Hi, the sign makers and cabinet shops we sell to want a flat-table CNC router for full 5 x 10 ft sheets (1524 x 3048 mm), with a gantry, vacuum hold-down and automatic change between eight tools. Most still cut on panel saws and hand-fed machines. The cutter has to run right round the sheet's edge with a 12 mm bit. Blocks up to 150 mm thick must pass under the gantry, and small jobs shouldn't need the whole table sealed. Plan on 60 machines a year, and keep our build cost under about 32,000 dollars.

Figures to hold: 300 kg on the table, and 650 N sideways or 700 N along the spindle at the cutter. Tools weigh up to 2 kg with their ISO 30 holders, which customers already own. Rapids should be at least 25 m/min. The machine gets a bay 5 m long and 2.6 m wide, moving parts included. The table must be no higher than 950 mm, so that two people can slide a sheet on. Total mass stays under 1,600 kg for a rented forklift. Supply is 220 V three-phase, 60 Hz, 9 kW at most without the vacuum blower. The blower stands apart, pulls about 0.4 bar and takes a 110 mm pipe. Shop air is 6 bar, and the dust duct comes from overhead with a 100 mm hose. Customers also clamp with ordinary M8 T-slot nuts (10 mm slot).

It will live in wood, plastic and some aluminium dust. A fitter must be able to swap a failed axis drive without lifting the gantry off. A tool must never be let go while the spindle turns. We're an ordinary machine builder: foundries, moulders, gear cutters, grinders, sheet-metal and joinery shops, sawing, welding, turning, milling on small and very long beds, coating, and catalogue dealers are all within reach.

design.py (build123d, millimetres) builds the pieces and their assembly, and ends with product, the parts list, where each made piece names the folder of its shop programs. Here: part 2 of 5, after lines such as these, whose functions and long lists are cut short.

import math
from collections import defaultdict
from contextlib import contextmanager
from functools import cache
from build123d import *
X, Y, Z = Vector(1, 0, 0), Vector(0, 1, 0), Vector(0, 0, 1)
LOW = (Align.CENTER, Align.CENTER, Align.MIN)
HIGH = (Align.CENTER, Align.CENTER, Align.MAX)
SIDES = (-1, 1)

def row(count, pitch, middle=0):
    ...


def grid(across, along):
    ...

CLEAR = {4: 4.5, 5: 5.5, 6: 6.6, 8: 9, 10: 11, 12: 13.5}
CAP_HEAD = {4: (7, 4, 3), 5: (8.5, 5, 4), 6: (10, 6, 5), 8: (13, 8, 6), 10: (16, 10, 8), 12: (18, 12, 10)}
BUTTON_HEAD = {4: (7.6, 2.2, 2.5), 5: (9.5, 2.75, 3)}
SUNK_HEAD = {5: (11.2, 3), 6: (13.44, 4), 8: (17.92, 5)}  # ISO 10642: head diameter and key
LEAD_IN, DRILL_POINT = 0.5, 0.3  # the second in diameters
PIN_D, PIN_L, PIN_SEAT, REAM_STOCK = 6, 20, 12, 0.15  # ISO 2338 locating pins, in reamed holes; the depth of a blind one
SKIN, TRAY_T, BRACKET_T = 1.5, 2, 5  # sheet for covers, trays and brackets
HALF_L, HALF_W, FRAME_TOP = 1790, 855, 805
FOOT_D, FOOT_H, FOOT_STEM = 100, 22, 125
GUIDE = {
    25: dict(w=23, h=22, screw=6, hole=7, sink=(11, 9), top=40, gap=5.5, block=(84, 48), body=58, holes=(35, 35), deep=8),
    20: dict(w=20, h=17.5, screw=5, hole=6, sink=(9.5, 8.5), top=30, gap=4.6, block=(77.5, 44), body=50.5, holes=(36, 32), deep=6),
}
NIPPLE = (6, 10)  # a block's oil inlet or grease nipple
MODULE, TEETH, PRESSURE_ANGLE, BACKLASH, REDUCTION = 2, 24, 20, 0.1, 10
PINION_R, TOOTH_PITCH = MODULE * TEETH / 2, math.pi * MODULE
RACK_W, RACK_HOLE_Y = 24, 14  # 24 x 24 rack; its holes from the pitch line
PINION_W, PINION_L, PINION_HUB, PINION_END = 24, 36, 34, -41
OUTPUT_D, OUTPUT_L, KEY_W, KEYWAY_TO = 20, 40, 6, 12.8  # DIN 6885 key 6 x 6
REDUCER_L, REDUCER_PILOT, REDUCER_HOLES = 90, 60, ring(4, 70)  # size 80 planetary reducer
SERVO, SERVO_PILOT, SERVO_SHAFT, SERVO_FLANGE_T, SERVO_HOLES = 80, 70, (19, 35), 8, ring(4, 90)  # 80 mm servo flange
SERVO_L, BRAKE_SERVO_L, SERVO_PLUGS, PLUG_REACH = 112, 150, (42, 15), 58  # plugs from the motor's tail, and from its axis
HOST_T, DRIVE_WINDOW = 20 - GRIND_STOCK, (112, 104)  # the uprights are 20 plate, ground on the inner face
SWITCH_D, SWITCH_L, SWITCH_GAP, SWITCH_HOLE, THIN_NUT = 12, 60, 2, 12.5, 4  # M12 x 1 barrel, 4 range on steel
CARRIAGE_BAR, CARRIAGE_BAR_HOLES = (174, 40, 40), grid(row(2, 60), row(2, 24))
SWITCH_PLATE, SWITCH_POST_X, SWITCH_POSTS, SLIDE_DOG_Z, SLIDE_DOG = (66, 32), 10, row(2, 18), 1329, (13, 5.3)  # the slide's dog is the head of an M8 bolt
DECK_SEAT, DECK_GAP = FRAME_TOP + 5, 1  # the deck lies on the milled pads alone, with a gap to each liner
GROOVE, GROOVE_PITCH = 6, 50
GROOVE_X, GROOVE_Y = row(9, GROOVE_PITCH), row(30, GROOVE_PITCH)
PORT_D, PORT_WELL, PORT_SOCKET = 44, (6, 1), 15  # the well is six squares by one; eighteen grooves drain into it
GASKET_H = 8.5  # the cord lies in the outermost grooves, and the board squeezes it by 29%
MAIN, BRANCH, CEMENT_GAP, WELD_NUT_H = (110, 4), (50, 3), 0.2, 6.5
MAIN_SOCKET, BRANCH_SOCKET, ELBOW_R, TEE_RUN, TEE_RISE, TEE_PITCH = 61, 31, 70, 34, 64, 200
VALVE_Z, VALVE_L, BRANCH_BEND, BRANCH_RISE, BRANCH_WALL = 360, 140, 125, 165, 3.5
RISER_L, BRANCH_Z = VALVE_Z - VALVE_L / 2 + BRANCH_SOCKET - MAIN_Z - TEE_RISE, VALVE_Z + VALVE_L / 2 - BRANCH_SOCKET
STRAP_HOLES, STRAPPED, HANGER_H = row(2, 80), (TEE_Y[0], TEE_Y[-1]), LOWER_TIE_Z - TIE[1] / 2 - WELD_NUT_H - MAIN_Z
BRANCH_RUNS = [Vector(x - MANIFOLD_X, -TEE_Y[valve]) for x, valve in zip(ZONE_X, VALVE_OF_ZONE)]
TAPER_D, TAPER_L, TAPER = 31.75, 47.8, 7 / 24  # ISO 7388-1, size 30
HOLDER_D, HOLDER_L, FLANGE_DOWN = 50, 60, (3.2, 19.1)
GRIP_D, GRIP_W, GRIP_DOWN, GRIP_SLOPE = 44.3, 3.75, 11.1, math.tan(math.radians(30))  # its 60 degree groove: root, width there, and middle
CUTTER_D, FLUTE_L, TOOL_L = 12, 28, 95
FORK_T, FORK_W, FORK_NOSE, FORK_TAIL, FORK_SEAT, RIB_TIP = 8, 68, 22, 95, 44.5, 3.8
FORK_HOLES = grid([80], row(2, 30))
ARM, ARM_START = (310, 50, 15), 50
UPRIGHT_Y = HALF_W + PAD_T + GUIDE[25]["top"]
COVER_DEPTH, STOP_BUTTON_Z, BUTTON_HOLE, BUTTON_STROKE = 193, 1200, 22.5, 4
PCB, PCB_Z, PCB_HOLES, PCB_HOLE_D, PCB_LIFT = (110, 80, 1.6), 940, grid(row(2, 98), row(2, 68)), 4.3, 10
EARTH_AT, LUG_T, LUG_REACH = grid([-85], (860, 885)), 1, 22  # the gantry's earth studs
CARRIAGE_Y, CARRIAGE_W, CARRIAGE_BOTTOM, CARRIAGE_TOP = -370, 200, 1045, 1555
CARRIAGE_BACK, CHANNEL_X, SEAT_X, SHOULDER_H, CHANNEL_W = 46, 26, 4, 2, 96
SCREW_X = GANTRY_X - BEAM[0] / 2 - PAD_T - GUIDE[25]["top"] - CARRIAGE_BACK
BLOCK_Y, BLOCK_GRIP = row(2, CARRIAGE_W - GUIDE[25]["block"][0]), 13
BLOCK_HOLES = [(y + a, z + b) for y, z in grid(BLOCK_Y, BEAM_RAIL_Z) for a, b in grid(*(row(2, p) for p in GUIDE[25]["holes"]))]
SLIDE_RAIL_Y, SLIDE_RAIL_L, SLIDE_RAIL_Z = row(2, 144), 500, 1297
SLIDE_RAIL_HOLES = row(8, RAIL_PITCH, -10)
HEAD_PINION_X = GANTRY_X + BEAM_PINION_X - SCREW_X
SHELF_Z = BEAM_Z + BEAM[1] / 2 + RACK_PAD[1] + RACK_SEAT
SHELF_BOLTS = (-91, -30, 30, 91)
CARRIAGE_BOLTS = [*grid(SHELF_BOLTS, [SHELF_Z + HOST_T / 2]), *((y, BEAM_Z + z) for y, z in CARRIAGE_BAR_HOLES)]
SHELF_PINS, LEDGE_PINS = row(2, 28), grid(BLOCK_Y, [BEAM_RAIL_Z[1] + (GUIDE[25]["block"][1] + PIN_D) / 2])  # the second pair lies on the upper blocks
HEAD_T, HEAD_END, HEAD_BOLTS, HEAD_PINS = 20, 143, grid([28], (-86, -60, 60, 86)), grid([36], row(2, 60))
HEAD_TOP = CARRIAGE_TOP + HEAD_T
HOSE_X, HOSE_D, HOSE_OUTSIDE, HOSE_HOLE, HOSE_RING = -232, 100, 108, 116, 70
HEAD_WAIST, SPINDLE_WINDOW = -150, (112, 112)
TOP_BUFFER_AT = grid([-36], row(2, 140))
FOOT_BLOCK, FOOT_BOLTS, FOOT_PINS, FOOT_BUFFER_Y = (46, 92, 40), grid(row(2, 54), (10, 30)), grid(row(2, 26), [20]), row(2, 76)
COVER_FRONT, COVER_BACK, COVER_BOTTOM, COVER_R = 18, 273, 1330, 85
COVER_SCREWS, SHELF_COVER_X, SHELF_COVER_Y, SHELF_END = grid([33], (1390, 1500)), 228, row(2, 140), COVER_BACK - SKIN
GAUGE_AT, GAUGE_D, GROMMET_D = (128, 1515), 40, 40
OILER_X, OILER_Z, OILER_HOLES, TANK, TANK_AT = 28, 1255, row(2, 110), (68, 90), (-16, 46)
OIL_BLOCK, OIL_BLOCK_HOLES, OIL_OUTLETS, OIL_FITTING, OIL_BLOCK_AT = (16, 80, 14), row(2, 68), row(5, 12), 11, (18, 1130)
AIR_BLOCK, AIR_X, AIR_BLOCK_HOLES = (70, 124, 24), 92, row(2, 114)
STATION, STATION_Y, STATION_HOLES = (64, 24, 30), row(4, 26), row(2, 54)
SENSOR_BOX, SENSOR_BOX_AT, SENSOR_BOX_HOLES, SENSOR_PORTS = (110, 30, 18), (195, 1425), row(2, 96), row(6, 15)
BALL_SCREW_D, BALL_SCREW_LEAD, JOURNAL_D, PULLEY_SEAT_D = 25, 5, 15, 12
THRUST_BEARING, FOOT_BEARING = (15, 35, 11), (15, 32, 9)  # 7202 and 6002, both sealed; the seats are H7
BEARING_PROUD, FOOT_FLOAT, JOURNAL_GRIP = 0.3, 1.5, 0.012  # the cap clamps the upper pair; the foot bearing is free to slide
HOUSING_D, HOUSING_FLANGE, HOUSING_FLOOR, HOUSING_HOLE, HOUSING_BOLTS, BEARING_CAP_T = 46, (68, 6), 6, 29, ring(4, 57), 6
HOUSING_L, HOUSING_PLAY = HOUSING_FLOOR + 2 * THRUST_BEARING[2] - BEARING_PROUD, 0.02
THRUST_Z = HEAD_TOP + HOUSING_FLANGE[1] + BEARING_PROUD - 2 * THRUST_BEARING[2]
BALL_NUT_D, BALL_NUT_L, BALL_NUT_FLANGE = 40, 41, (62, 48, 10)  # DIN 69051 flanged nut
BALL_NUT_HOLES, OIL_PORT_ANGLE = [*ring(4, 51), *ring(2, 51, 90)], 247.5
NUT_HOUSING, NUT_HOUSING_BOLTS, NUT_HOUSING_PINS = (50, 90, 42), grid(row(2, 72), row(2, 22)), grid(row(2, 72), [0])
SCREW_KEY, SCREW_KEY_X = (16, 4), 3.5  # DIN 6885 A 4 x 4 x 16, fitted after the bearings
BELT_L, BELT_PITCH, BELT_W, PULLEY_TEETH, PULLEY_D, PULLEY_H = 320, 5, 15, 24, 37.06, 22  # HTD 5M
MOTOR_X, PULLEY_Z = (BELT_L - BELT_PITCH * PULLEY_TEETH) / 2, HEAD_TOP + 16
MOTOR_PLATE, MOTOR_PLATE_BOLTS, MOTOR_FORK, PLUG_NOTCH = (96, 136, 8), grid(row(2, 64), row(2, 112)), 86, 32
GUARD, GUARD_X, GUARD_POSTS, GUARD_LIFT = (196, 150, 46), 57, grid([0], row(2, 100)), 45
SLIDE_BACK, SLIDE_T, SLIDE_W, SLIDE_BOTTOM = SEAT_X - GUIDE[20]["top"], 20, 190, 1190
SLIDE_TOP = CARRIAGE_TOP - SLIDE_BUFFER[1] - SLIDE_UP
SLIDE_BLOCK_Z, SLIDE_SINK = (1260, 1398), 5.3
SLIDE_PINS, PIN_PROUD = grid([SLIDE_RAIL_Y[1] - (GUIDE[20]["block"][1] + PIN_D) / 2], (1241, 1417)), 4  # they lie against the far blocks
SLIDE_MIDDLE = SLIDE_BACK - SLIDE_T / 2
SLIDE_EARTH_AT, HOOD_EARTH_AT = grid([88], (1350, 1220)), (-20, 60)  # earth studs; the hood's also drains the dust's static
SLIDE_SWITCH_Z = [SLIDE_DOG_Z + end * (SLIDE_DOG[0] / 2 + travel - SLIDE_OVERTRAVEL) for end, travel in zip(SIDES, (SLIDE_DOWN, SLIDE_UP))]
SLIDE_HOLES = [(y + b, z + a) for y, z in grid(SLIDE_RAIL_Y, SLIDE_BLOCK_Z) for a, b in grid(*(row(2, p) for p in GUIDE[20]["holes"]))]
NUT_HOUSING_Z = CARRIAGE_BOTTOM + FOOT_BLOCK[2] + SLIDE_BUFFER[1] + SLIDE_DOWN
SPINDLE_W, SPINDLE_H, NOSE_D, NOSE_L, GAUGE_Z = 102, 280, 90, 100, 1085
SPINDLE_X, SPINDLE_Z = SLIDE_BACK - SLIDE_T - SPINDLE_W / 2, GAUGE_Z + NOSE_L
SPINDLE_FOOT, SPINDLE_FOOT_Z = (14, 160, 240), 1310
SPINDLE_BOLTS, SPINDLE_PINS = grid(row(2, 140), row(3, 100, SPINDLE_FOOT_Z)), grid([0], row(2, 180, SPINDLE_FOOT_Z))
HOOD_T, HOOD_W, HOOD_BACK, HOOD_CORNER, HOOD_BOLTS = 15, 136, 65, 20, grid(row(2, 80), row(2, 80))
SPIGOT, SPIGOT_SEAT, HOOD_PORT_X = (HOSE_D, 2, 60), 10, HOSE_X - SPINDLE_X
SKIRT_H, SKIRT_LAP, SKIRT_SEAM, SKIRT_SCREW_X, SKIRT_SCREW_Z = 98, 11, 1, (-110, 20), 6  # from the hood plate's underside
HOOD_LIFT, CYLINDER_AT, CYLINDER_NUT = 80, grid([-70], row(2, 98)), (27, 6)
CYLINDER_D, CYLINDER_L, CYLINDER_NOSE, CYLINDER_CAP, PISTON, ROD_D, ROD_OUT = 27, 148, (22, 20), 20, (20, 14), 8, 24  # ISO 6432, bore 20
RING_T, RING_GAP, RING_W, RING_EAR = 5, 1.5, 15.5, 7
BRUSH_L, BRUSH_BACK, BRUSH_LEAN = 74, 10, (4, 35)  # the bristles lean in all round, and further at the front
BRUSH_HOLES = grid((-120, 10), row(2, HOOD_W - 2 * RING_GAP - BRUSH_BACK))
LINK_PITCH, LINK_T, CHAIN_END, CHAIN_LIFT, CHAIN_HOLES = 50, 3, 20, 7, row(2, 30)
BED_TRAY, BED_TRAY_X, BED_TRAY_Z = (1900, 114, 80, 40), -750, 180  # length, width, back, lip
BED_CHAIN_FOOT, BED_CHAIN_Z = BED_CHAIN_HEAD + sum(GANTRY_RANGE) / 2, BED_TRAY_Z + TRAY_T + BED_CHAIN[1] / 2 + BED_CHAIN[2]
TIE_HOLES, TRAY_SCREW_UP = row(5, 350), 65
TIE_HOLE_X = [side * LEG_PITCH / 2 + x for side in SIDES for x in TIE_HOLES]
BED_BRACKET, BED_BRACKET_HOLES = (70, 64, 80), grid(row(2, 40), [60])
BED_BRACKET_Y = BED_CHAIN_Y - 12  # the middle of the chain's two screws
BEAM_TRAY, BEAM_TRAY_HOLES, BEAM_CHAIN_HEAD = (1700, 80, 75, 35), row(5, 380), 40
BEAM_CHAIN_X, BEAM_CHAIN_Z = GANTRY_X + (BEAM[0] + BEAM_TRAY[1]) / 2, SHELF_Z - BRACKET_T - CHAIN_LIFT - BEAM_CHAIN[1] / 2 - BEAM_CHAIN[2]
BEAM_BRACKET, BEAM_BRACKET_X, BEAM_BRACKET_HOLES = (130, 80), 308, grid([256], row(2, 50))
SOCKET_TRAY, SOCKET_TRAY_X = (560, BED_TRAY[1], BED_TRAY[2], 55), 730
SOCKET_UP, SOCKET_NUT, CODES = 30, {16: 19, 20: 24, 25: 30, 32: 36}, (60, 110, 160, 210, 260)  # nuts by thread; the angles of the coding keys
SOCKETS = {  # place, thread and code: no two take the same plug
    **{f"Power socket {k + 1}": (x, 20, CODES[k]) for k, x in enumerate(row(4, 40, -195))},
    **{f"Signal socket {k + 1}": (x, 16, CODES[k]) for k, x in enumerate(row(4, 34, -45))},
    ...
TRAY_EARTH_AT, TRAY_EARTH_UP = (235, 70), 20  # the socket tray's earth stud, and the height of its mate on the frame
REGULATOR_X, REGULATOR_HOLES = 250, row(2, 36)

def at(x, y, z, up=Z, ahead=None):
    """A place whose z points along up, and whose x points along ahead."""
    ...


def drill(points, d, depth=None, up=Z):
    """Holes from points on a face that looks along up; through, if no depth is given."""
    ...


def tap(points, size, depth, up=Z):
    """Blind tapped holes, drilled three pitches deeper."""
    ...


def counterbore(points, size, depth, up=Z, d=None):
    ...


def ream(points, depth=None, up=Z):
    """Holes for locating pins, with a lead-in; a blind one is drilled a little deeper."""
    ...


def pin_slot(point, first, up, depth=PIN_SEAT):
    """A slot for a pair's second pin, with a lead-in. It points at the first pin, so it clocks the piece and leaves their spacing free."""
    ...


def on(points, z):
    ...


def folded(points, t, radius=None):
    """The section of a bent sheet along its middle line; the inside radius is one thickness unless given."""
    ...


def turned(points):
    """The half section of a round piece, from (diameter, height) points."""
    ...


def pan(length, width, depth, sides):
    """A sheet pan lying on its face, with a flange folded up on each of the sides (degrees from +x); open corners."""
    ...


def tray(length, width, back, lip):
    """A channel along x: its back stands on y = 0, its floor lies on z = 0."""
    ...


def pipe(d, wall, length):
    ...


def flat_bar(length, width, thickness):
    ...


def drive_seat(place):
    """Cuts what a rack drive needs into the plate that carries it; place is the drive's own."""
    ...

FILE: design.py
# ---- Carriage

def make_carriage_plate():
    """Two rail seats with shoulders, and a channel between them for the ball nut; its origin is on the screw's axis."""
    height, front = CARRIAGE_TOP - CARRIAGE_BOTTOM, SEAT_X - SHOULDER_H
    here = lambda x, points: [(x, y, z - CARRIAGE_BOTTOM) for y, z in points]
    first, second = here(CARRIAGE_BACK, grid(SHELF_PINS, [SHELF_Z + HOST_T / 2]))
    with BuildPart() as part:
        with BuildSketch():
            with Locations((CARRIAGE_BACK, 0)):
                Rectangle(CARRIAGE_BACK - front, CARRIAGE_W, align=(Align.MAX, Align.CENTER))
            Rectangle(2 * SEAT_X, 2 * SLIDE_RAIL_Y[1] + GUIDE[20]["w"], mode=Mode.SUBTRACT)
            Rectangle(2 * CHANNEL_X, CHANNEL_W, mode=Mode.SUBTRACT)
        extrude(amount=height)
        counterbore(here(0, [*BLOCK_HOLES, *CARRIAGE_BOLTS]), 6, CARRIAGE_BACK - BLOCK_GRIP, -X)
        tap(here(SEAT_X, grid(SLIDE_RAIL_Y, [SLIDE_RAIL_Z + z for z in SLIDE_RAIL_HOLES])), 5, 14, -X)
        drill([(CHANNEL_X, y, z) for y, z in FOOT_BOLTS], 6, up=-X)
        ream([*((CHANNEL_X, y, z) for y, z in FOOT_PINS), *here(SEAT_X, LEDGE_PINS)], up=-X)
        ream([first], up=X)
        pin_slot(second, first, X)
        tap(on(HEAD_BOLTS, height), 8, 18)
        ream(on(HEAD_PINS, height), PIN_SEAT)
        for side, size, holes in (
            (-1, 5, COVER_SCREWS + [(OILER_X, OILER_Z + z) for z in OILER_HOLES]),
            (-1, 4, [(OIL_BLOCK_AT[0], OIL_BLOCK_AT[1] + z) for z in OIL_BLOCK_HOLES]),
            (1, 5, COVER_SCREWS),
            (1, 4, [(SWITCH_POST_X, z + post) for z, post in grid(SLIDE_SWITCH_Z, SWITCH_POSTS)]),
        ):
            tap([(x, side * CARRIAGE_W / 2, z - CARRIAGE_BOTTOM) for x, z in holes], size, 12, Y * side)
    return part.part


def make_carriage_bar():
    """Lies behind the carriage plate, between the blocks; its back passes over the switches, and its ends meet the buffers."""
    with BuildPart() as part:
        add(flat_bar(*CARRIAGE_BAR))
        tap(on(CARRIAGE_BAR_HOLES, CARRIAGE_BAR[2]), 6, 20)
    return part.part


def make_shelf():
    """Carries the cross drive over the beam."""
    with BuildPart() as part:
        with BuildSketch():
            with Locations((CARRIAGE_BACK, 0)):
                Rectangle(SHELF_END - CARRIAGE_BACK, CARRIAGE_W, align=(Align.MIN, Align.CENTER))
        extrude(amount=HOST_T)
        drive_seat(at(HEAD_PINION_X, 0, 0, Z, Y))
        drill([*BEAM_BRACKET_HOLES, *grid([AIR_X], AIR_BLOCK_HOLES)], 5)
        tap([(CARRIAGE_BACK, y, HOST_T / 2) for y in SHELF_BOLTS], 6, 20, -X)
        ream([(CARRIAGE_BACK, y, HOST_T / 2) for y in SHELF_PINS], PIN_SEAT, -X)
        tap([(SHELF_END, y, HOST_T / 2) for y in SHELF_COVER_Y], 5, 12, X)
        for side in SIDES:
            tap([(SHELF_COVER_X, side * CARRIAGE_W / 2, HOST_T / 2)], 5, 12, Y * side)
    return part.part


def make_head_plate():
    """Holds the screw's bearings and the Z motor, whose plugs lift out through a notch; it reaches round the spindle to guide the dust hose."""
    w = CARRIAGE_W / 2
    with BuildPart() as part:
        with BuildSketch() as outline:
            Polygon((HEAD_END, -w), (HEAD_END, w), (HEAD_WAIST, w), (HOSE_X, HOSE_RING), (HOSE_X, -HOSE_RING), (HEAD_WAIST, -w), align=None)
            with Locations((HOSE_X, 0)):
                Circle(HOSE_RING)
            with Locations((MOTOR_X + MOTOR_FORK / 2, 0)):
                RectangleRounded(2 * MOTOR_FORK, MOTOR_FORK, 7, mode=Mode.SUBTRACT)
            with Locations((MOTOR_X, MOTOR_FORK / 2)):
                RectangleRounded(PLUG_NOTCH, 2 * (PLUG_REACH + 4) - MOTOR_FORK, 7, mode=Mode.SUBTRACT)
            fillet(outline.vertices().group_by(Axis.X)[-1], 5)
            fillet(outline.vertices().filter_by_position(Axis.X, HOSE_X - 1, HEAD_WAIST + 1), 30)
            with Locations((HOSE_X, 0)):
                Circle(HOSE_HOLE / 2, mode=Mode.SUBTRACT)
            with Locations((SPINDLE_X - 3, 0)):
                RectangleRounded(*SPINDLE_WINDOW, 7, mode=Mode.SUBTRACT)
        extrude(amount=HEAD_T)
        revolve(turned([(0, 0), (HOUSING_D, 0), (HOUSING_D, HEAD_T - LEAD_IN), (HOUSING_D + 2 * LEAD_IN, HEAD_T), (0, HEAD_T)]), mode=Mode.SUBTRACT)
        counterbore(on(HEAD_BOLTS, HEAD_T), 8, 9)
        drill([*HOUSING_BOLTS, *GUARD_POSTS], 5)
        drill([(MOTOR_X + x, y) for x, y in MOTOR_PLATE_BOLTS], 6)
        drill(TOP_BUFFER_AT, 4)
        ream(on(HEAD_PINS[:1], HEAD_T))
        pin_slot((*HEAD_PINS[1], 0), (*HEAD_PINS[0], 0), -Z, HEAD_T)
    return part.part


def make_foot_block():
    """Steadies the foot of the ball screw, and carries the slide's lower buffers; two pins place it and take their thrust."""
    length, width, height = FOOT_BLOCK
    d, deep = FOOT_BEARING[1], FOOT_BEARING[2] + FOOT_FLOAT
    with BuildPart() as part:
        with Locations((CHANNEL_X - length / 2, 0)):
            Box(length, width, height, align=LOW)
        revolve(turned([(0, 0), (d - 4, 0), (d - 4, height - deep), (d, height - deep), (d, height - LEAD_IN), (d + 2 * LEAD_IN, height),
            (0, height)]), mode=Mode.SUBTRACT)
        counterbore([(CHANNEL_X - length, y, z) for y, z in FOOT_BOLTS], 6, 10, -X)
        ream([(CHANNEL_X, y, z) for y, z in FOOT_PINS], PIN_SEAT, X)
        tap(on(grid([0], FOOT_BUFFER_Y), height), 4, 10)
    return part.part


def make_switch_plate():
    """Holds one of the slide's switches beside its edge; its origin is on the switch's axis."""
    with BuildPart() as part:
        with BuildSketch():
            with Locations(((SWITCH_POST_X - SLIDE_MIDDLE) / 2 - 3, 0)):
                RectangleRounded(*SWITCH_PLATE, 4)
        extrude(amount=BRACKET_T)
        Hole(SWITCH_HOLE / 2)
        drill(grid([SWITCH_POST_X - SLIDE_MIDDLE], SWITCH_POSTS), CLEAR[4])
    return part.part


def make_bearing_housing():
    """Holds the two thrust bearings; its origin is under the flange."""
    (flange, t), bore, c = HOUSING_FLANGE, THRUST_BEARING[1], LEAD_IN
    end, d = t - HOUSING_L, HOUSING_D - HOUSING_PLAY
    with BuildPart() as part:
        revolve(turned([(HOUSING_HOLE, end), (d - 2 * c, end), (d, end + c), (d, 0), (flange, 0), (flange, t - c), (flange - 2 * c, t),
            (bore + 2 * c, t), (bore, t - c), (bore, end + HOUSING_FLOOR), (HOUSING_HOLE, end + HOUSING_FLOOR)]))
        drill(HOUSING_BOLTS, CLEAR[5])
    return part.part


def make_bearing_cap():
    with BuildPart() as part:
        add(pipe(HOUSING_FLANGE[0], (HOUSING_FLANGE[0] - HOUSING_HOLE) / 2, BEARING_CAP_T))
        drill(HOUSING_BOLTS, CLEAR[5])
    return part.part


def make_motor_plate():
    """Slides on its slots to tighten the belt."""
    with BuildPart() as part:
        with BuildSketch():
            RectangleRounded(*MOTOR_PLATE[:2], 6)
            Circle(SERVO_PILOT / 2, mode=Mode.SUBTRACT)
            with Locations(*MOTOR_PLATE_BOLTS):
                SlotOverall(13, 7, mode=Mode.SUBTRACT)
        extrude(amount=MOTOR_PLATE[2])
        drill(SERVO_HOLES, 6)
    return part.part


def make_belt_guard():
    with BuildPart() as part:
        add(pan(*GUARD, (0, 90, 180, 270)))
        drill([(x - GUARD_X, y) for x, y in GUARD_POSTS], CLEAR[5])
    return part.part


GROMMET_AT = [(HEAD_PINION_X, SHELF_Z + REDUCER_L + SERVO_L - sum(SERVO_PLUGS) / 2), (MOTOR_X, HEAD_TOP - BRAKE_SERVO_L + sum(SERVO_PLUGS) / 2),
    (AIR_X, SHELF_Z + HOST_T + AIR_BLOCK[2])]


def cheek(windows, d):
    """A side of the head cover, lying flat; its origin is level with the cover's lower edge."""
    here = lambda points: [(x, z - COVER_BOTTOM) for x, z in points]
    with BuildPart() as part:
        with BuildSketch() as outline:
            with Locations((COVER_FRONT, 0)):
                Rectangle(COVER_BACK - COVER_FRONT, CARRIAGE_TOP - COVER_BOTTOM, align=(Align.MIN, Align.MIN))
            low, high = outline.vertices().group_by(Axis.X)[-1].sort_by(Axis.Y)
            fillet(high, COVER_R)
            fillet(outline.vertices().sort_by_distance(low)[0], SHELF_Z - COVER_BOTTOM)
        extrude(amount=SKIN)
        drill(here([*COVER_SCREWS, (SHELF_COVER_X, SHELF_Z + HOST_T / 2)]), CLEAR[5])
        drill(here(windows), d)
    return part.part


def make_near_cheek():
    return cheek([GAUGE_AT], GAUGE_D + 0.5)


def make_far_cheek():
    with BuildPart() as part:
        add(cheek(GROMMET_AT, GROMMET_D))
        drill([(SENSOR_BOX_AT[0] + x, SENSOR_BOX_AT[1] - COVER_BOTTOM) for x in SENSOR_BOX_HOLES], CLEAR[4])
    return part.part


def make_cover_back():
    """The rolled back of the head cover, welded to the near cheek. The two come off as one; the far cheek stays on with the cables."""
    top, back = CARRIAGE_TOP - COVER_BOTTOM - SKIN / 2, COVER_BACK - SKIN / 2
    with BuildPart() as part:
        section = folded([(HEAD_END + 2, top), (back, top), (back, SHELF_Z - COVER_BOTTOM)], SKIN, COVER_R - SKIN)
        extrude(Plane.XZ * section, CARRIAGE_W / 2, both=True)
        drill([(COVER_BACK, y, SHELF_Z + HOST_T / 2 - COVER_BOTTOM) for y in SHELF_COVER_Y], CLEAR[5], up=X)
    return part.part


# ---- Slide

def make_slide_plate():
    """Its origin is at the foot of its back."""
    here = lambda points, z=0: [(-SLIDE_T, y, z + h - SLIDE_BOTTOM) for y, h in points]
    lower, upper = here(SPINDLE_PINS)
    with BuildPart() as part:
        with BuildSketch(Plane.YZ):
            RectangleRounded(SLIDE_W, SLIDE_TOP - SLIDE_BOTTOM, 3, align=LOW[1:])
        extrude(amount=-SLIDE_T)
        counterbore(here(SLIDE_HOLES), 5, SLIDE_SINK, -X)
        counterbore(here(NUT_HOUSING_BOLTS, NUT_HOUSING_Z + NUT_HOUSING[2] / 2), 6, 7, -X)
        drill(here(SPINDLE_BOLTS), 8, up=-X)
        drill(here(SLIDE_EARTH_AT), 5, up=-X)
        ream([lower, *here(SLIDE_PINS), *here(NUT_HOUSING_PINS, NUT_HOUSING_Z + NUT_HOUSING[2] / 2)], up=-X)
        pin_slot(upper, lower, -X)
        tap([(-SLIDE_T / 2, SLIDE_W / 2, SLIDE_DOG_Z - SLIDE_BOTTOM)], 8, 18, Y)
        tap([(-SLIDE_T / 2, -SLIDE_W / 2, SLIDE_DOG_Z + z - SLIDE_BOTTOM) for z in OIL_BLOCK_HOLES], 4, 12, -Y)
    return part.part


def make_nut_housing():
    length, width, height = NUT_HOUSING
    with BuildPart() as part:
        with Locations((SLIDE_BACK + length / 2, 0)):
            Box(length, width, height, align=LOW)
        revolve(turned([(0, 0), (BALL_NUT_D, 0), (BALL_NUT_D, height - LEAD_IN), (BALL_NUT_D + 2 * LEAD_IN, height), (0, height)]), mode=Mode.SUBTRACT)
        tap(on(BALL_NUT_HOLES, height), 6, 13)
        tap([(SLIDE_BACK, y, height / 2 + z) for y, z in NUT_HOUSING_BOLTS], 6, 15, -X)
        ream([(SLIDE_BACK, y, height / 2 + z) for y, z in NUT_HOUSING_PINS], PIN_SEAT, -X)
    return part.part


def hood_outline(inset=0, shorter=0):
    with BuildSketch() as outline:
        with Locations((HOOD_PORT_X + shorter, 0)):
            Circle(HOOD_W / 2 - inset)
            Rectangle(HOOD_BACK - HOOD_PORT_X - shorter - inset, HOOD_W - 2 * inset, align=(Align.MIN, Align.CENTER))
        fillet(outline.vertices().group_by(Axis.X)[-1], HOOD_CORNER - inset)
    return outline.sketch


def make_hood_plate():
    """Sits on the spindle's nose and is screwed up against its body; its origin is on the spindle's axis."""
    with BuildPart() as part:
        extrude(hood_outline(), HOOD_T)
        revolve(turned([(0, 0), (NOSE_D, 0), (NOSE_D, HOOD_T - LEAD_IN), (NOSE_D + 2 * LEAD_IN, HOOD_T), (0, HOOD_T)]), mode=Mode.SUBTRACT)
        drill([(HOOD_PORT_X, 0)], HOSE_D - 2 * SPIGOT[1])
        drill([(HOOD_PORT_X, 0, HOOD_T)], HOSE_D + 0.1, SPIGOT_SEAT)
        drill(CYLINDER_AT, CYLINDER_NOSE[0])
        drill([HOOD_EARTH_AT], 5)
        counterbore(on(HOOD_BOLTS, 0), 5, 5.5, -Z)
        for side in SIDES:
            tap([(x, side * HOOD_W / 2, SKIRT_SCREW_Z) for x in SKIRT_SCREW_X], 4, 9, Y * side)
    return part.part


def make_hood_skirt():
    """A band that is sprung round the hood plate, with its seam at the back; the brush slides inside it."""
    with BuildPart() as part:
        extrude(Plane.XY.offset(SKIRT_LAP) * (hood_outline(-SKIN) - hood_outline()), -SKIRT_H)
        block(0, HOOD_W, -SKIRT_SEAM / 2, SKIRT_SEAM / 2, -SKIRT_H, SKIRT_H, Mode.SUBTRACT)
        drill([(x, 0, SKIRT_SCREW_Z) for x in SKIRT_SCREW_X], CLEAR[4], up=Y)
    return part.part


def make_brush_ring():
    """Hangs on the two piston rods and carries the brush."""
    with BuildPart() as part:
        with BuildSketch() as outline:
            add(hood_outline(RING_GAP))
            add(hood_outline(RING_GAP + RING_W), mode=Mode.SUBTRACT)
            with Locations(*CYLINDER_AT):
                Circle(RING_EAR)
            fillet([corner for corner in outline.vertices() if abs(corner.X - CYLINDER_AT[0][0]) < RING_EAR + 1], 3)
        extrude(amount=RING_T)
        drill([*BRUSH_HOLES, *CYLINDER_AT], CLEAR[4])
    return part.part


def make_hose_spigot():
    return pipe(*SPIGOT)


# ---- Cable ways

def make_bed_tray():
    with BuildPart() as part:
        add(tray(*BED_TRAY))
        drill([(x - BED_TRAY_X, 0, TRAY_SCREW_UP) for x in TIE_HOLE_X[:6]], CLEAR[6], up=Y)
        drill([(BED_CHAIN_FOOT - CHAIN_END - BED_TRAY_X, BED_BRACKET_Y - HALF_W + y) for y in CHAIN_HOLES], CLEAR[5])
    return part.part


def make_socket_tray():
    """Its lip holds the sockets for the cabinet's cables, and the air regulator."""
    with BuildPart() as part:
        add(tray(*SOCKET_TRAY))
        drill([(x - SOCKET_TRAY_X, 0, TRAY_SCREW_UP) for x in TIE_HOLE_X[6:8]], CLEAR[6], up=Y)
        for x, d, _ in SOCKETS.values():
            drill([(x, SOCKET_TRAY[1], SOCKET_UP)], d + 0.5, 2 * TRAY_T, Y)
        drill([(REGULATOR_X + x, SOCKET_TRAY[1], SOCKET_UP) for x in REGULATOR_HOLES], CLEAR[5], 2 * TRAY_T, Y)
        drill([TRAY_EARTH_AT], CLEAR[5])
    return part.part


def make_beam_tray():
    with BuildPart() as part:
        add(tray(*BEAM_TRAY))
        drill([(x, 0, TRAY_SCREW_UP) for x in BEAM_TRAY_HOLES], CLEAR[6], up=Y)
        drill([(CHAIN_END - BEAM_CHAIN_HEAD, BEAM_TRAY[1] / 2 + y) for y in CHAIN_HOLES], CLEAR[5])
    return part.part


def make_bed_bracket():
    """Hangs from the far upright and draws the long chain; its origin is at the foot of the face that lies on the upright."""
    (length, reach, height), m = BED_BRACKET, BRACKET_T / 2
    with BuildPart() as part:
        extrude(Plane.YZ * folded([(m, height), (m, m), (BRACKET_T - reach, m)], BRACKET_T), length / 2, both=True)
        drill([(x, 0, z) for x, z in BED_BRACKET_HOLES], CLEAR[6], up=Y)
        drill([(0, BED_BRACKET_Y - UPRIGHT_Y - HOST_T + y) for y in CHAIN_HOLES], 5)
    return part.part


def make_beam_bracket():
    """Hangs under the shelf and draws the cross chain."""
    with BuildPart() as part:
        with BuildSketch():
            RectangleRounded(*BEAM_BRACKET, 6)
        extrude(amount=BRACKET_T)
        drill([(x - BEAM_BRACKET_X, y) for x, y in BEAM_BRACKET_HOLES], CLEAR[5])
        drill([(BEAM_CHAIN_X - SCREW_X - BEAM_BRACKET_X + x, BEAM_CHAIN_HEAD - CHAIN_END) for x in CHAIN_HOLES], 5)
    return part.part


def make_junction_board():
    with BuildPart() as part:
        add(flat_bar(*PCB))
        drill(PCB_HOLES, PCB_HOLE_D)
    return part.part


# ---- Bought parts, to their catalogue sizes

def hexagon(across_flats, z=0, height=1, mode=Mode.ADD):
    with BuildSketch(Plane.XY.offset(z)) as section:
        RegularPolygon(across_flats / 2, 6, major_radius=False)
    extrude(section.sketch, height, mode=mode)


def disc(d, z0, z1, mode=Mode.ADD, where=(0, 0)):
    with Locations((*where, z0)):
        Cylinder(d / 2, z1 - z0, align=LOW, mode=mode)


def block(x0, x1, y0, y1, z0, z1, mode=Mode.ADD):
    with Locations(((x0 + x1) / 2, (y0 + y1) / 2, z0)):
        Box(x1 - x0, y1 - y0, z1 - z0, align=LOW, mode=mode)


@cache
def make_cap_screw(d, length):
    head, high, key = CAP_HEAD[d]
    with BuildPart() as part:
        revolve(turned([(0, -length), (d - 1.2, -length), (d, 0.6 - length), (d, 0), (head, 0), (head, 0.9 * high), (0.9 * head, high), (0, high)]))
        hexagon(key, 0.45 * high, high, Mode.SUBTRACT)
    return part.part


@cache
def make_button_screw(d, length):
    head, high, key = BUTTON_HEAD[d]
    with BuildPart() as part:
        revolve(turned([(0, -length), (0.8 * d, -length), (d, 0.1 * d - length), (d, 0), (head, 0), (head, 0.15 * high), (0.9 * head, 0.4 * high),
            (0.7 * head, 0.75 * high), (0.42 * head, high), (0, high)]))
        hexagon(key, 0.4 * high, high, Mode.SUBTRACT)
    return part.part


def make_sunk_screw(d, length):
    head, key = SUNK_HEAD[d]
    with BuildPart() as part:
        revolve(turned([(0, -length), (d - 1.4, -length), (d, 0.7 - length), (d, (d - head) / 2), (head, 0), (0, 0)]))
        hexagon(key, -0.45 * d, d, Mode.SUBTRACT)
    return part.part


def make_hexagon_bolt(d, across_flats, height, length):
    with BuildPart() as part:
        revolve(turned([(0, -length), (d - 1.2, -length), (d, 0.6 - length), (d, 0), (0, 0)]))
        hexagon(across_flats, 0, height)
    return part.part


def make_set_screw(d, length):
    with BuildPart() as part:
        revolve(turned([(0, -length), (0.8 * d, -length), (d, 0.1 * d - length), (d, 0), (0, 0)]))
        hexagon(d / 2, -d / 2, d / 2, Mode.SUBTRACT)
    return part.part


@cache
def make_nut(d, across_flats, height):
    with BuildPart() as part:
        hexagon(across_flats, 0, height)
        Hole(d / 2)
    return part.part


def make_nylon_nut(d, across_flats, height, overall):
    with BuildPart() as part:
        hexagon(across_flats, 0, height)
        revolve(turned([(0, height), (0.94 * across_flats, height), (0.8 * across_flats, overall), (0, overall)]))
        Hole(d / 2)
    return part.part


@cache
def make_ring(bore, outside, height):
    return pipe(outside, (outside - bore) / 2, height)


def make_dowel(d, length):
    with BuildPart() as part:
        revolve(turned([(0, 0), (0.8 * d, 0), (d, 0.1 * d), (d, length - 0.1 * d), (0.8 * d, length), (0, length)]))
    return part.part


def make_spacer(d, across_flats, length):
    with BuildPart() as part:
        hexagon(across_flats, 0, length)
        disc(d, -8, 0)
        disc(d, length - 8, length, Mode.SUBTRACT)
    return part.part


def make_levelling_foot():
    with BuildPart() as part:
        revolve(turned([(0, 0), (FOOT_D, 0), (FOOT_D, 8), (40, FOOT_H), (20, FOOT_H), (20, FOOT_STEM), (0, FOOT_STEM)]))
        hexagon(24, FOOT_H, 14)
    return part.part

def make_buffer(d, length, stud):
    with BuildPart() as part:
        revolve(turned([(0, -8), (stud, -8), (stud, 0), (d, 0), (d, length - 2), (d - 4, length), (0, length)]))
    return part.part


def make_limit_switch():
    """Its origin is the sensing face."""
    with BuildPart() as part:
        revolve(turned([(0, 0), (SWITCH_D - 1, 0), (SWITCH_D, 0.5), (SWITCH_D, SWITCH_L - 6), (8, SWITCH_L - 6), (8, SWITCH_L), (0, SWITCH_L)]))
    return part.part


def rail_section(size, play=0):
    w, h = GUIDE[size]["w"] / 2 + play, GUIDE[size]["h"]
    half = [(w, 0), (w, 0.3 * h), (w - 3, 0.42 * h), (w - 3, 0.6 * h), (w, 0.74 * h), (w, h - 2), (w - 2, h + play)]
    with BuildSketch(Plane.YZ) as section:
        Polygon(*half, *((-y, z) for y, z in reversed(half)), align=None)
    return section.sketch


def make_rail(size, length, holes):
    """The dust caps in its holes are left off"""
    guide = GUIDE[size]
    with BuildPart() as part:
        extrude(rail_section(size), length / 2, both=True)
        drill(grid(holes, [0]), guide["hole"])
        drill(on(grid(holes, [0]), guide["h"]), *guide["sink"])
    return part.part


def block_holes(size):
    return grid(*(row(2, pitch) for pitch in GUIDE[size]["holes"]))


@cache
def make_guide_block(size):
    """A steel body between two end caps with wipers, and a nipple on +x; its origin is under its rail."""
    guide = GUIDE[size]
    (length, width), body = guide["block"], guide["body"]
    with BuildPart() as part:
        block(-body / 2, body / 2, -width / 2, width / 2, guide["gap"], guide["top"])
        block(-length / 2, length / 2, 1 - width / 2, width / 2 - 1, guide["gap"], guide["top"] - 1)
        with Locations(at(length / 2, 0, guide["top"] - NIPPLE[0], X)):
            Cylinder(NIPPLE[0] / 2, NIPPLE[1], align=LOW)
        extrude(rail_section(size, 0.04), length, both=True, mode=Mode.SUBTRACT)
        drill(on(block_holes(size), guide["top"]), guide["screw"], guide["deep"])
    return part.part


def make_rack(teeth, holes):
    """Its pitch line is y = 0, with a gap in the middle; the teeth point to -y. The butted lengths are one piece"""
    slope, end = math.tan(math.radians(PRESSURE_ANGLE)), teeth * TOOTH_PITCH / 2
    tip, root = TOOTH_PITCH / 4 - MODULE * slope, TOOTH_PITCH / 4 + 1.25 * MODULE * slope
    tooth = [(-root, 1.25 * MODULE), (-tip, -MODULE), (tip, -MODULE), (root, 1.25 * MODULE)]
    edge = [(x + a, b) for x in row(teeth, TOOTH_PITCH) for a, b in tooth]
    with BuildPart() as part:
        outline = Wire.make_polygon([(-end, 1.25 * MODULE), *edge, (end, 1.25 * MODULE), (end, RACK_W - MODULE), (-end, RACK_W - MODULE)])
        extrude(Face(outline), RACK_W, dir=Z)
        counterbore(on(grid(holes, [RACK_HOLE_Y]), RACK_W), 6, 6)
    return part.part


def make_reducer_case():
    with BuildPart() as part:
        revolve(turned([(25.06, -3), (REDUCER_PILOT - 1, -3), (REDUCER_PILOT, -2.5), (REDUCER_PILOT, 0), (SERVO, 0), (SERVO, 65), (32.06, 65),
            (32.06, 50), (58, 50), (58, 20), (25.06, 20)]))
        with BuildSketch(Plane.XY.offset(65)):
            RectangleRounded(SERVO, SERVO, 6)
            Circle(32.06 / 2, mode=Mode.SUBTRACT)
        extrude(amount=REDUCER_L - 65)
        disc(SERVO_PILOT, REDUCER_L - 4, REDUCER_L, Mode.SUBTRACT)
        drill(REDUCER_HOLES, 6, 10, -Z)
        drill(on(SERVO_HOLES, REDUCER_L), 6, 15)
    return part.part


def make_reducer_output():
    shoulder = PINION_END + PINION_L
    with BuildPart() as part:
        revolve(turned([(6, -OUTPUT_L), (OUTPUT_D - 1, -OUTPUT_L), (OUTPUT_D, 0.5 - OUTPUT_L), (OUTPUT_D, shoulder), (25, shoulder), (25, 20.05),
            (56, 20.05), (56, 44), (0, 44), (0, 16 - OUTPUT_L), (6, 16 - OUTPUT_L)]))
        block(6.5, 12.5, -KEY_W / 2, KEY_W / 2, 3 - OUTPUT_L, shoulder - 4)
        chamfer(part.edges(Select.LAST).filter_by(Axis.Z).group_by(Axis.X)[-1], 0.4)
    return part.part


def make_reducer_input():
    bore, floor = SERVO_SHAFT[0], REDUCER_L - SERVO_SHAFT[1] - 1
    with BuildPart() as part:
        revolve(turned([(0, 44.05), (38, 44.05), (38, 49.95), (32, 49.95), (32, 85), (bore, 85), (bore, floor), (0, floor)]))
        block(0, 12.3, -KEY_W / 2, KEY_W / 2, floor, 85, Mode.SUBTRACT)
    return part.part


@cache
def make_servo_case(length):
    """Its flange is z = 0 and its shaft points down; the power and the encoder plug stand on +x."""
    body = length - 22
    with BuildPart() as part:
        with BuildSketch():
            RectangleRounded(SERVO, SERVO, 6)
        extrude(amount=body)
        with BuildSketch(Plane.XY.offset(SERVO_FLANGE_T)):
            with PolarLocations(52, 4, 45):
                SlotOverall(28, 14)
        extrude(amount=length, mode=Mode.SUBTRACT)
        disc(60, body, length)
        disc(SERVO_PILOT, -3, 0)
        for z in SERVO_PLUGS:
            block(25, PLUG_REACH, -10, 10, length - z - 7, length - z + 7)
        revolve(turned([(0, -3), (20.06, -3), (20.06, 14), (46, 14), (46, body - 14), (12.06, body - 14), (12.06, body), (0, body)]), mode=Mode.SUBTRACT)
        drill(SERVO_HOLES, CLEAR[6])
    return part.part


@cache
def make_servo_rotor(length):
    (d, out), body = SERVO_SHAFT, length - 22
    with BuildPart() as part:
        revolve(turned([(0, -out), (d - 1, -out), (d, 0.5 - out), (d, -3), (20, -3), (20, 14.05), (45, 14.05), (45, body - 14.05), (12, body - 14.05),
            (12, body - 1), (0, body - 1)]))
        block(6, 12, -KEY_W / 2, KEY_W / 2, 2 - out, -10)
    return part.part


def make_screw_key():
    with BuildPart() as part:
        with BuildSketch():
            SlotOverall(*SCREW_KEY)
        extrude(amount=SCREW_KEY[1])
    return part.part


def make_ball_screw():
    """Its origin is the shoulder under the thrust bearings."""
    foot, top = CARRIAGE_BOTTOM + FOOT_BLOCK[2] - THRUST_Z, PULLEY_Z + PULLEY_H - THRUST_Z
    seat, key_shape = PULLEY_Z - THRUST_Z, make_screw_key()
    steps = [(JOURNAL_D + JOURNAL_GRIP, foot - 11, foot), (19, foot, foot + 3), (BALL_SCREW_D, foot + 3, -11), (20, -11, 0),
        (JOURNAL_D, 0, seat), (PULLEY_SEAT_D, seat, top)]
    with BuildPart() as part:
        revolve(turned([(0, foot - 11), *((d, z) for d, *ends in steps for z in ends), (0, top)]))
        add(at(SCREW_KEY_X, 0, seat + PULLEY_H / 2, X, Z) * key_shape, mode=Mode.SUBTRACT)
    return part.part


def make_ball_nut():
    flange, flats, t = BALL_NUT_FLANGE
    with BuildPart() as part:
        with BuildSketch():
            Circle(flange / 2)
            Rectangle(flats, flange, mode=Mode.INTERSECT)
        extrude(amount=t)
        disc(BALL_NUT_D, -BALL_NUT_L, 0)
        Hole(BALL_SCREW_D / 2 + 0.03)
        drill(BALL_NUT_HOLES, CLEAR[6])
        with Locations(Rot(0, 0, OIL_PORT_ANGLE) * at(flange / 2 - 1, 0, t / 2, X)):
            Cylinder(NIPPLE[0] / 2, NIPPLE[1] / 2, align=LOW)
    return part.part


@cache
def make_bearing_ring(size, inner):
    """The balls ride with the outer ring."""
    bore, outside, width = size
    race = bore + 0.32 * (outside - bore)
    return make_ring(bore, race, width) if inner else make_ring(race + 0.06, outside, width)


def make_locknut():
    with BuildPart() as part:
        revolve(turned([(JOURNAL_D, 0), (21, 0), (25, 2), (25, 8), (JOURNAL_D, 8)]))
        with PolarLocations(12.5, 4):
            Box(4, 4, 8, align=LOW, mode=Mode.SUBTRACT)
    return part.part


def make_pulley(bore, key, keyway_to):
    with BuildPart() as part:
        with BuildSketch():
            Circle(PULLEY_D / 2)
            with PolarLocations(PULLEY_D / 2 - 0.5, PULLEY_TEETH):
                Circle(1.6, mode=Mode.SUBTRACT)
        extrude(amount=PULLEY_H)
        for z in (0, PULLEY_H - 1.5):
            disc(42, z, z + 1.5)
        Hole(bore / 2)
        block(0, keyway_to, -key / 2, key / 2, 0, PULLEY_H, Mode.SUBTRACT)
        drill([(-PULLEY_D / 2, 0, PULLEY_H / 2)], 4, PULLEY_D / 2, -X)
    return part.part


def make_belt():
    """Its teeth are left off"""
    with BuildPart() as part:
        with BuildSketch():
            with Locations((MOTOR_X / 2, 0)):
                SlotCenterToCenter(MOTOR_X, PULLEY_D + 3.4)
                SlotCenterToCenter(MOTOR_X, PULLEY_D, mode=Mode.SUBTRACT)
        extrude(amount=BELT_W / 2, both=True)
    return part.part


def make_spindle_body():
    """Its origin is on the gauge plane of the tool socket."""
    w, (foot_t, foot_w, foot_h) = SPINDLE_W / 2, SPINDLE_FOOT
    top, middle = NOSE_L + SPINDLE_H, SPINDLE_FOOT_Z - GAUGE_Z
    with BuildPart() as part:
        with BuildSketch(Plane.XY.offset(NOSE_L)) as section:
            Rectangle(SPINDLE_W, SPINDLE_W)
            chamfer(section.vertices().group_by(Axis.X)[0], 10)
            with GridLocations(14, SPINDLE_W, 4, 2):
                Rectangle(4, 3, mode=Mode.SUBTRACT)
        extrude(amount=SPINDLE_H)
        block(w - foot_t, w, -foot_w / 2, foot_w / 2, middle - foot_h / 2, middle + foot_h / 2)
        revolve(turned([(0, 5), (NOSE_D - 14, 5), (NOSE_D - 0.04, 16), (NOSE_D - 0.04, NOSE_L), (0, NOSE_L)]))
        revolve(turned([(0, 5), (55.06, 5), (55.06, NOSE_L), (66, NOSE_L), (66, 250), (35.06, 250), (35.06, 310), (0, 310)]), mode=Mode.SUBTRACT)
        drill([(0, y, z - GAUGE_Z) for y, z in SPINDLE_BOLTS], CLEAR[8], up=X)
        ream([(w, y, z - GAUGE_Z) for y, z in SPINDLE_PINS], PIN_SEAT, X)
        drill(on(HOOD_BOLTS, NOSE_L), 5, 13, -Z)
        for y, d in ((24, 26), (-24, 14)):
            disc(d, top, top + 14, where=(0, y))
    return part.part


def make_spindle_box():
    """The terminal box and fan duct on the spindle's front."""
    w = SPINDLE_W / 2
    with BuildPart() as part:
        block(-w - 24, -w, -34, 34, NOSE_L + 55, NOSE_L + SPINDLE_H - 20)
        chamfer(part.faces().sort_by(Axis.X)[0].edges(), 6)
        with Locations(*((-w - 24, 0, z) for z in row(6, 12, 310))):
            Box(6, 50, 5, mode=Mode.SUBTRACT)
    return part.part


def make_spindle_shaft():
    with BuildPart() as part:
        socket = [(0, 76), (14, 76), (14, TAPER_L + 1), (TAPER_D - TAPER * (TAPER_L + 1), TAPER_L + 1), (TAPER_D, 0)]
        revolve(turned([*socket, (55, 0), (55, NOSE_L + 0.05), (65, NOSE_L + 0.05), (65, 249.95), (35, 249.95), (35, 305), (0, 305)]))
    return part.part


def make_tool():
    """Pull stud, taper, grooved flange, ER32 nut and a bit with two straight, relieved flutes; its origin is on the gauge plane."""
    (top, bottom), rim, r = FLANGE_DOWN, GRIP_W / 2 + (HOLDER_D - GRIP_D) / 2 * GRIP_SLOPE, CUTTER_D / 2
    stud = [(0, 72), (10, 72), (13, 70), (13, 67), (9, 65), (9, 54), (12, 52), (12, TAPER_L)]
    groove = [(d, z - GRIP_DOWN) for d, z in ((HOLDER_D, rim), (GRIP_D, GRIP_W / 2), (GRIP_D, -GRIP_W / 2), (HOLDER_D, -rim))]
    flange = [(TAPER_D, -top), (HOLDER_D, -top), *groove, (HOLDER_D, -bottom)]
    nut = [(40, -bottom), (40, -36), (HOLDER_D, -36), (HOLDER_D, 4 - HOLDER_L), (HOLDER_D - 8, -HOLDER_L), (CUTTER_D, -HOLDER_L)]
    with BuildPart() as part:
        revolve(turned([*stud, (TAPER_D - TAPER * TAPER_L, TAPER_L), (TAPER_D, 0), *flange, *nut, (CUTTER_D, -TOOL_L), (0, -TOOL_L)]))
        with Locations((0, 0, -HOLDER_L)):
            with PolarLocations(HOLDER_D / 2, 6):
                Box(6, 6, 14, align=LOW, mode=Mode.SUBTRACT)
        with BuildSketch(Plane.XY.offset(-TOOL_L)):
            with PolarLocations(0, 2):
                Polygon((2, 0), (r + 1, -0.6), (r + 1, r + 1), (0, r + 1), align=None)
        extrude(amount=FLUTE_L, mode=Mode.SUBTRACT)
    return part.part


def make_probe():
    with BuildPart() as part:
        with BuildSketch():
            Circle(ARM[1] / 2)
            Rectangle(FORK_TAIL, ARM[1], align=(Align.MIN, Align.CENTER))
        extrude(amount=FORK_T)
        revolve(turned([(0, 0), (40, 0), (40, 38), (30, 44), (14, 44), (14, 50), (24, 50), (24, 56), (0, 56)]))
        drill(FORK_HOLES, CLEAR[5])
    return part.part


def make_hose_cuff():
    with BuildPart() as part:
        add(make_ring(HOSE_D, HOSE_D + 6, 45))
        revolve(turned([(HOSE_D + 4, 12), (HOSE_D + 8, 12), (HOSE_D + 8, 24), (HOSE_D + 4, 24)]))
        block(-12, 12, -HOSE_D / 2 - 12, -HOSE_D / 2 - 2, 12, 24)
    return part.part


def make_brush():
    """A strip brush bent to the hood's outline."""
    with BuildPart() as part:
        extrude(hood_outline(RING_GAP) - hood_outline(RING_GAP + BRUSH_BACK), -BRUSH_BACK)
        for inset, mode in ((RING_GAP + 2, Mode.ADD), (RING_GAP + 7, Mode.SUBTRACT)):
            root = Pos(0, 0, -BRUSH_BACK) * hood_outline(inset)
            tip = Pos(0, 0, -BRUSH_L) * hood_outline(inset + BRUSH_LEAN[0], BRUSH_LEAN[1])
            loft([root, tip], ruled=True, mode=mode)
        drill(BRUSH_HOLES, 4, BRUSH_BACK - 1)
    return part.part


def make_cylinder_barrel():
    """Its origin is the shoulder over the threaded nose, and its rod comes out downward."""
    (nose, nose_l), (bore, piston), rod = CYLINDER_NOSE, PISTON, ROD_D + 0.06
    top = CYLINDER_CAP + piston + HOOD_LIFT
    with BuildPart() as part:
        revolve(turned([(rod, -nose_l), (nose, -nose_l), (nose, 0), (CYLINDER_D, 0), (CYLINDER_D, CYLINDER_L - 2), (CYLINDER_D - 4, CYLINDER_L), (0, CYLINDER_L),
            (0, top), (bore + 0.06, top), (bore + 0.06, CYLINDER_CAP), (rod, CYLINDER_CAP)]))
    return part.part


def make_piston_rod():
    (bore, piston), end = PISTON, -ROD_OUT - HOOD_LIFT
    with BuildPart() as part:
        revolve(turned([(4, end), (ROD_D, end), (ROD_D, CYLINDER_CAP), (bore, CYLINDER_CAP), (bore, CYLINDER_CAP + piston), (0, CYLINDER_CAP + piston),
            (0, end + 13), (4, end + 13)]))
    return part.part


def make_reed_switch():
    """On a band round a cylinder; the switch lies on +x."""
    r = CYLINDER_D / 2
    with BuildPart() as part:
        disc(CYLINDER_D + 1.6, -4, 4)
        block(0, r + 6, -3, 3, -12, 12)
        Hole(r)
    return part.part


def make_tee_nut():
    with BuildPart() as part:
        block(-7.5, 7.5, -7.5, 7.5, -6, 0)
        block(-4.85, 4.85, -7.5, 7.5, 0, 5.5)
        Hole(8 / 2)
    return part.part


def make_zone_gasket():
    """Drawn at its free height; under the board it stands equally into the board and the groove's floor"""
    length, width = 2 * GROOVE_X[-1], 2 * GROOVE_Y[-1]
    with BuildPart() as part:
        with BuildSketch():
            RectangleRounded(length + GROOVE, width + GROOVE, GROOVE / 2)
            Rectangle(length - GROOVE, width - GROOVE, mode=Mode.SUBTRACT)
        extrude(amount=GASKET_H)
    return part.part


def pipe_socket(place, size, depth):
    """A cemented socket whose floor lies at place."""
    d, wall = size
    revolve(place * turned([(d - 2 * wall, -5), (d + 4 * wall, -5), (d + 4 * wall, depth), (d + 2, depth), (d + CEMENT_GAP, depth - 1),
        (d + CEMENT_GAP, 0), (d - 2 * wall, 0)]), Axis(place))


def make_elbow():
    """Its mouths face +x and +y."""
    with BuildPart() as part:
        with BuildSketch(Plane.YZ.offset(ELBOW_R)):
            Circle(MAIN[0] / 2 + 4)
            Circle(MAIN[0] / 2 - MAIN[1] + 0.5, mode=Mode.SUBTRACT)
        revolve(axis=Axis((ELBOW_R, ELBOW_R, 0), -Z), revolution_arc=90)
        for way in (X, Y):
            pipe_socket(at(*way * ELBOW_R, way), MAIN, MAIN_SOCKET)
    return part.part


def make_tee():
    with BuildPart() as part:
        Cylinder(MAIN[0] / 2 + 4, 2 * TEE_RUN, rotation=(90, 0, 0))
        disc(BRANCH[0] + 8, 0, TEE_RISE)
        Cylinder(MAIN[0] / 2 - MAIN[1], 2 * TEE_RUN, rotation=(90, 0, 0), mode=Mode.SUBTRACT)
        disc(BRANCH[0] - 2 * BRANCH[1], 0, TEE_RISE, Mode.SUBTRACT)
        for side in SIDES:
            pipe_socket(at(0, side * TEE_RUN, 0, Y * side), MAIN, MAIN_SOCKET)
        pipe_socket(at(0, 0, TEE_RISE), BRANCH, BRANCH_SOCKET)
    return part.part


def make_pipe_plug():
    d, wall = MAIN
    with BuildPart() as part:
        revolve(turned([(d - 2 * wall, 0), (d, 0), (d, MAIN_SOCKET), (d + 12, MAIN_SOCKET), (d + 12, MAIN_SOCKET + 8), (0, MAIN_SOCKET + 8),
            (0, MAIN_SOCKET), (d - 2 * wall, MAIN_SOCKET)]))
    return part.part


def make_valve_body():
    """The stem comes out on +x; two pegs stop the lever, open and shut."""
    floor = VALVE_L / 2 - BRANCH_SOCKET
    with BuildPart() as part:
        revolve(turned([(0, -floor), (60, -floor), (84, 14 - floor), (84, floor - 14), (60, floor), (0, floor)]))
        revolve(at(0, 0, 0, X) * turned([(0, 0), (30, 0), (30, 50), (56, 50), (56, 55), (0, 55)]), Axis.X)
        with Locations(at(55, 11, 20, X), at(55, -20, -11, X)):
            Cylinder(3, 10, align=LOW)
        Sphere(33.05, mode=Mode.SUBTRACT)
        Hole(PORT_D / 2)
        drill([(55, 0, 0)], 16.1, 40, X)
        for side in SIDES:
            pipe_socket(at(0, 0, side * floor, Z * side), BRANCH, BRANCH_SOCKET)
    return part.part


def make_valve_ball():
    with BuildPart() as part:
        Sphere(33)
        revolve(at(0, 0, 0, X) * turned([(0, 0), (16, 0), (16, 56), (24, 56), (24, 74), (0, 74)]), Axis.X)
        block(56, 72, -8, 8, 0, 85)
        Hole(PORT_D / 2)
    return part.part


def make_zone_hose(zone):
    """Cemented into its valve, and set in the deck with epoxy; it runs along +x. The spiral in its wall is left off"""
    run, rise = BRANCH_RUNS[zone].length, DECK_SEAT + PORT_SOCKET - BRANCH_Z
    slant = max(0, 2 * BRANCH_BEND - run) * 0.8
    with BuildPart() as part:
        with BuildLine(Plane.XZ):
            FilletPolyline((0, 0), (0, BRANCH_RISE), (run, BRANCH_RISE + slant), (run, rise), radius=BRANCH_BEND)
        with BuildSketch():
            Circle(BRANCH[0] / 2)
            Circle(BRANCH[0] / 2 - BRANCH_WALL, mode=Mode.SUBTRACT)
        sweep()
    return part.part


def make_pipe_strap():
    """Its origin is on the pipe's axis; its feet lie on z = -25."""
    r = BRANCH[0] / 2
    with BuildPart() as part:
        with BuildSketch(Plane.XZ):
            for size, mode in ((r + 2, Mode.ADD), (r, Mode.SUBTRACT)):
                if mode == Mode.SUBTRACT:
                    with Locations((0, 1 - r)):
                        Rectangle(100, 2)
                Circle(size, mode=mode)
                Rectangle(2 * size, size, align=HIGH[1:], mode=mode)
            split(bisect_by=Plane.XZ.offset(r), keep=Keep.BOTTOM)
        extrude(amount=10, both=True)
        drill(grid(STRAP_HOLES, [0]), CLEAR[5])
    return part.part


def make_pipe_hanger():
    """A split band on an M8 stud; its origin is on the pipe's axis."""
    r, top = MAIN[0] / 2, HANGER_H
    with BuildPart() as part:
        with BuildSketch(Plane.YZ):
            Circle(r + 3)
            Rectangle(2 * r + 30, 8)
            Circle(r, mode=Mode.SUBTRACT)
        extrude(amount=12.5, both=True)
        disc(8, r + 1, top + 10)
        hexagon(13, r + 2, 12)
        hexagon(13, top - 6, 6)
    return part.part


def chain_runs(chain, foot, head):
    """Where a chain's bend stands."""
    bend = (foot + head - chain[3]) / 2
    return bend, foot - bend, head - bend


def make_chain(chain, foot, head, hole_y=0):
    """A cable chain with its bend round the origin and both runs to +x."""
    (width, height, radius, _), (_, lower, upper) = chain, chain_runs(chain, foot, head)
    with BuildLine() as way:
        Line((lower, -radius), (0, -radius))
        ThreePointArc((0, -radius), (-radius, 0), (0, radius))
        Line((0, radius), (upper, radius))
    path = way.wire()
    count = round(path.length / LINK_PITCH)
    along = lambda s: Location(path @ s, math.degrees(math.atan2((path % s).Y, (path % s).X)))
    with BuildPart() as part:
        with BuildSketch(Plane.XZ) as links:
            trace(path, height)
            with Locations(*(along(k / count) for k in range(1, count))):
                with GridLocations(1, height, 1, 2):
                    Rectangle(9, 9, rotation=45, mode=Mode.SUBTRACT)
        extrude(amount=width / 2, both=True)
        extrude(links.sketch, width / 2 - 2 * LINK_T, both=True, mode=Mode.SUBTRACT)
        with BuildSketch(Plane.XZ):
            with Locations(*(along((k + 0.5) / count) for k in range(1, count - 1))):
                with GridLocations(1, height - LINK_T - 2, 1, 2):
                    Rectangle(16, LINK_T)
            with Locations((lower - CHAIN_END, (LINK_T - height) / 2 - radius)):
                Rectangle(2 * CHAIN_END, LINK_T)
        extrude(amount=width / 2 - LINK_T, both=True)
        drill([(lower - CHAIN_END, hole_y + y, -radius - height / 2) for y in CHAIN_HOLES], CLEAR[5], 2 * LINK_T, -Z)
    return part.part


def make_chain_end(chain, hole_y=0):
    """The moving end of a chain, astride its last link."""
    w, h = chain[0] / 2 + 0.1, chain[1] / 2
    with BuildPart() as part:
        block(-CHAIN_END, CHAIN_END, -w - LINK_T, w + LINK_T, -h, h + CHAIN_LIFT)
        block(-CHAIN_END, CHAIN_END, -w, w, -h, h + CHAIN_LIFT - LINK_T, Mode.SUBTRACT)
        drill([(0, hole_y + y) for y in CHAIN_HOLES], CLEAR[5])
    return part.part


def make_stop_bezel():
    with BuildPart() as part:
        revolve(turned([(14, -16), (22, -16), (22, 0), (30, 0), (30, 10), (14, 10)]))
    return part.part


def make_stop_button():
    """The mushroom head on its plunger."""
    with BuildPart() as part:
        revolve(turned([(0, -18), (17, -18), (17, -16), (13.9, -16), (13.9, 16), (50, 16), (50, 22), (40, 28), (20, 31), (0, 31)]))
    return part.part


def make_contact_block():
    with BuildPart() as part:
        disc(30, -10, 0)
        block(-15, 15, -22, 22, -48, -10)
        disc(22, -16, 0, Mode.SUBTRACT)
        disc(18, SKIN - 18 - BUTTON_STROKE, 0, Mode.SUBTRACT)
    return part.part


def make_earth_lug(d=5):
    """A ring for a screw of d, with its crimp barrel on +x."""
    with BuildPart() as part:
        disc(2 * d, 0, LUG_T)
        block(0, LUG_REACH, -d / 2, d / 2, 0, LUG_T)
        block(10, LUG_REACH, -(d + 1) / 2, (d + 1) / 2, 0, d + 1)
        Hole((d + 0.3) / 2)
    return part.part


def make_socket(name):
    """The shell with its main key and its coding key, and a sealed gland for one cable behind it."""
    _, d, code = SOCKETS[name]
    with BuildPart() as part:
        revolve(turned([(0, -26), (d - 4, -26), (d - 4, -16), (d, -16), (d, 0), (d + 3, 0), (d + 3, 20), (d - 1, 20), (d - 1, 8), (0, 8)]))
        hexagon(SOCKET_NUT[d] + 3, 0, 4)
        for angle, width in ((0, 2.5), (code, 1.5)):
            with PolarLocations(d / 2 - 1, 1, angle), Locations((0, 0, 8)):
                Box(2, width, 11, align=LOW)
    return part.part


def make_regulator():
    """Filter bowl below, knob above, gauge in front; it lies on z = 0 with y up."""
    with BuildPart() as part:
        block(-26, 26, -22, 22, 0, 44)
        disc(40, 44, 62)
        with Locations(at(0, 22, 22, Y)):
            Cylinder(16, 38, align=LOW)
        with Locations(at(0, -22, 22, -Y)):
            Cylinder(18, 75, align=LOW)
        drill(grid(REGULATOR_HOLES, [0]), 5, 10, -Z)
    return part.part


def make_air_manifold():
    """One supply gallery feeds four stations; their outlets are in its far end."""
    with BuildPart() as part:
        Box(*AIR_BLOCK, align=LOW)
        drill(grid([0], AIR_BLOCK_HOLES), CLEAR[5])
        drill(on(grid(STATION_HOLES, STATION_Y), AIR_BLOCK[2]), 4, 10)
    return part.part


def make_air_station(coil):
    """A valve or switch with its plug on top, or a regulator with its knob."""
    length, width, height = STATION
    with BuildPart() as part:
        block(-length / 2, length / 2, -width / 2, width / 2, 0, 8)
        block(-21, 21, -width / 2, width / 2, 8, height - 10)
        if coil:
            block(-4, 21, -10, 10, height - 10, height)
        else:
            disc(20, height - 10, height)
        drill(grid(STATION_HOLES, [0]), CLEAR[4])
    return part.part


def make_sensor_box():
    with BuildPart() as part:
        with BuildSketch():
            RectangleRounded(*SENSOR_BOX[:2], 4)
        extrude(amount=SENSOR_BOX[2])
        with Locations(*on(grid(SENSOR_PORTS, [0]), SENSOR_BOX[2])):
            Cylinder(5, 8, align=LOW)
        drill(grid(SENSOR_BOX_HOLES, [0]), CLEAR[4])
    return part.part
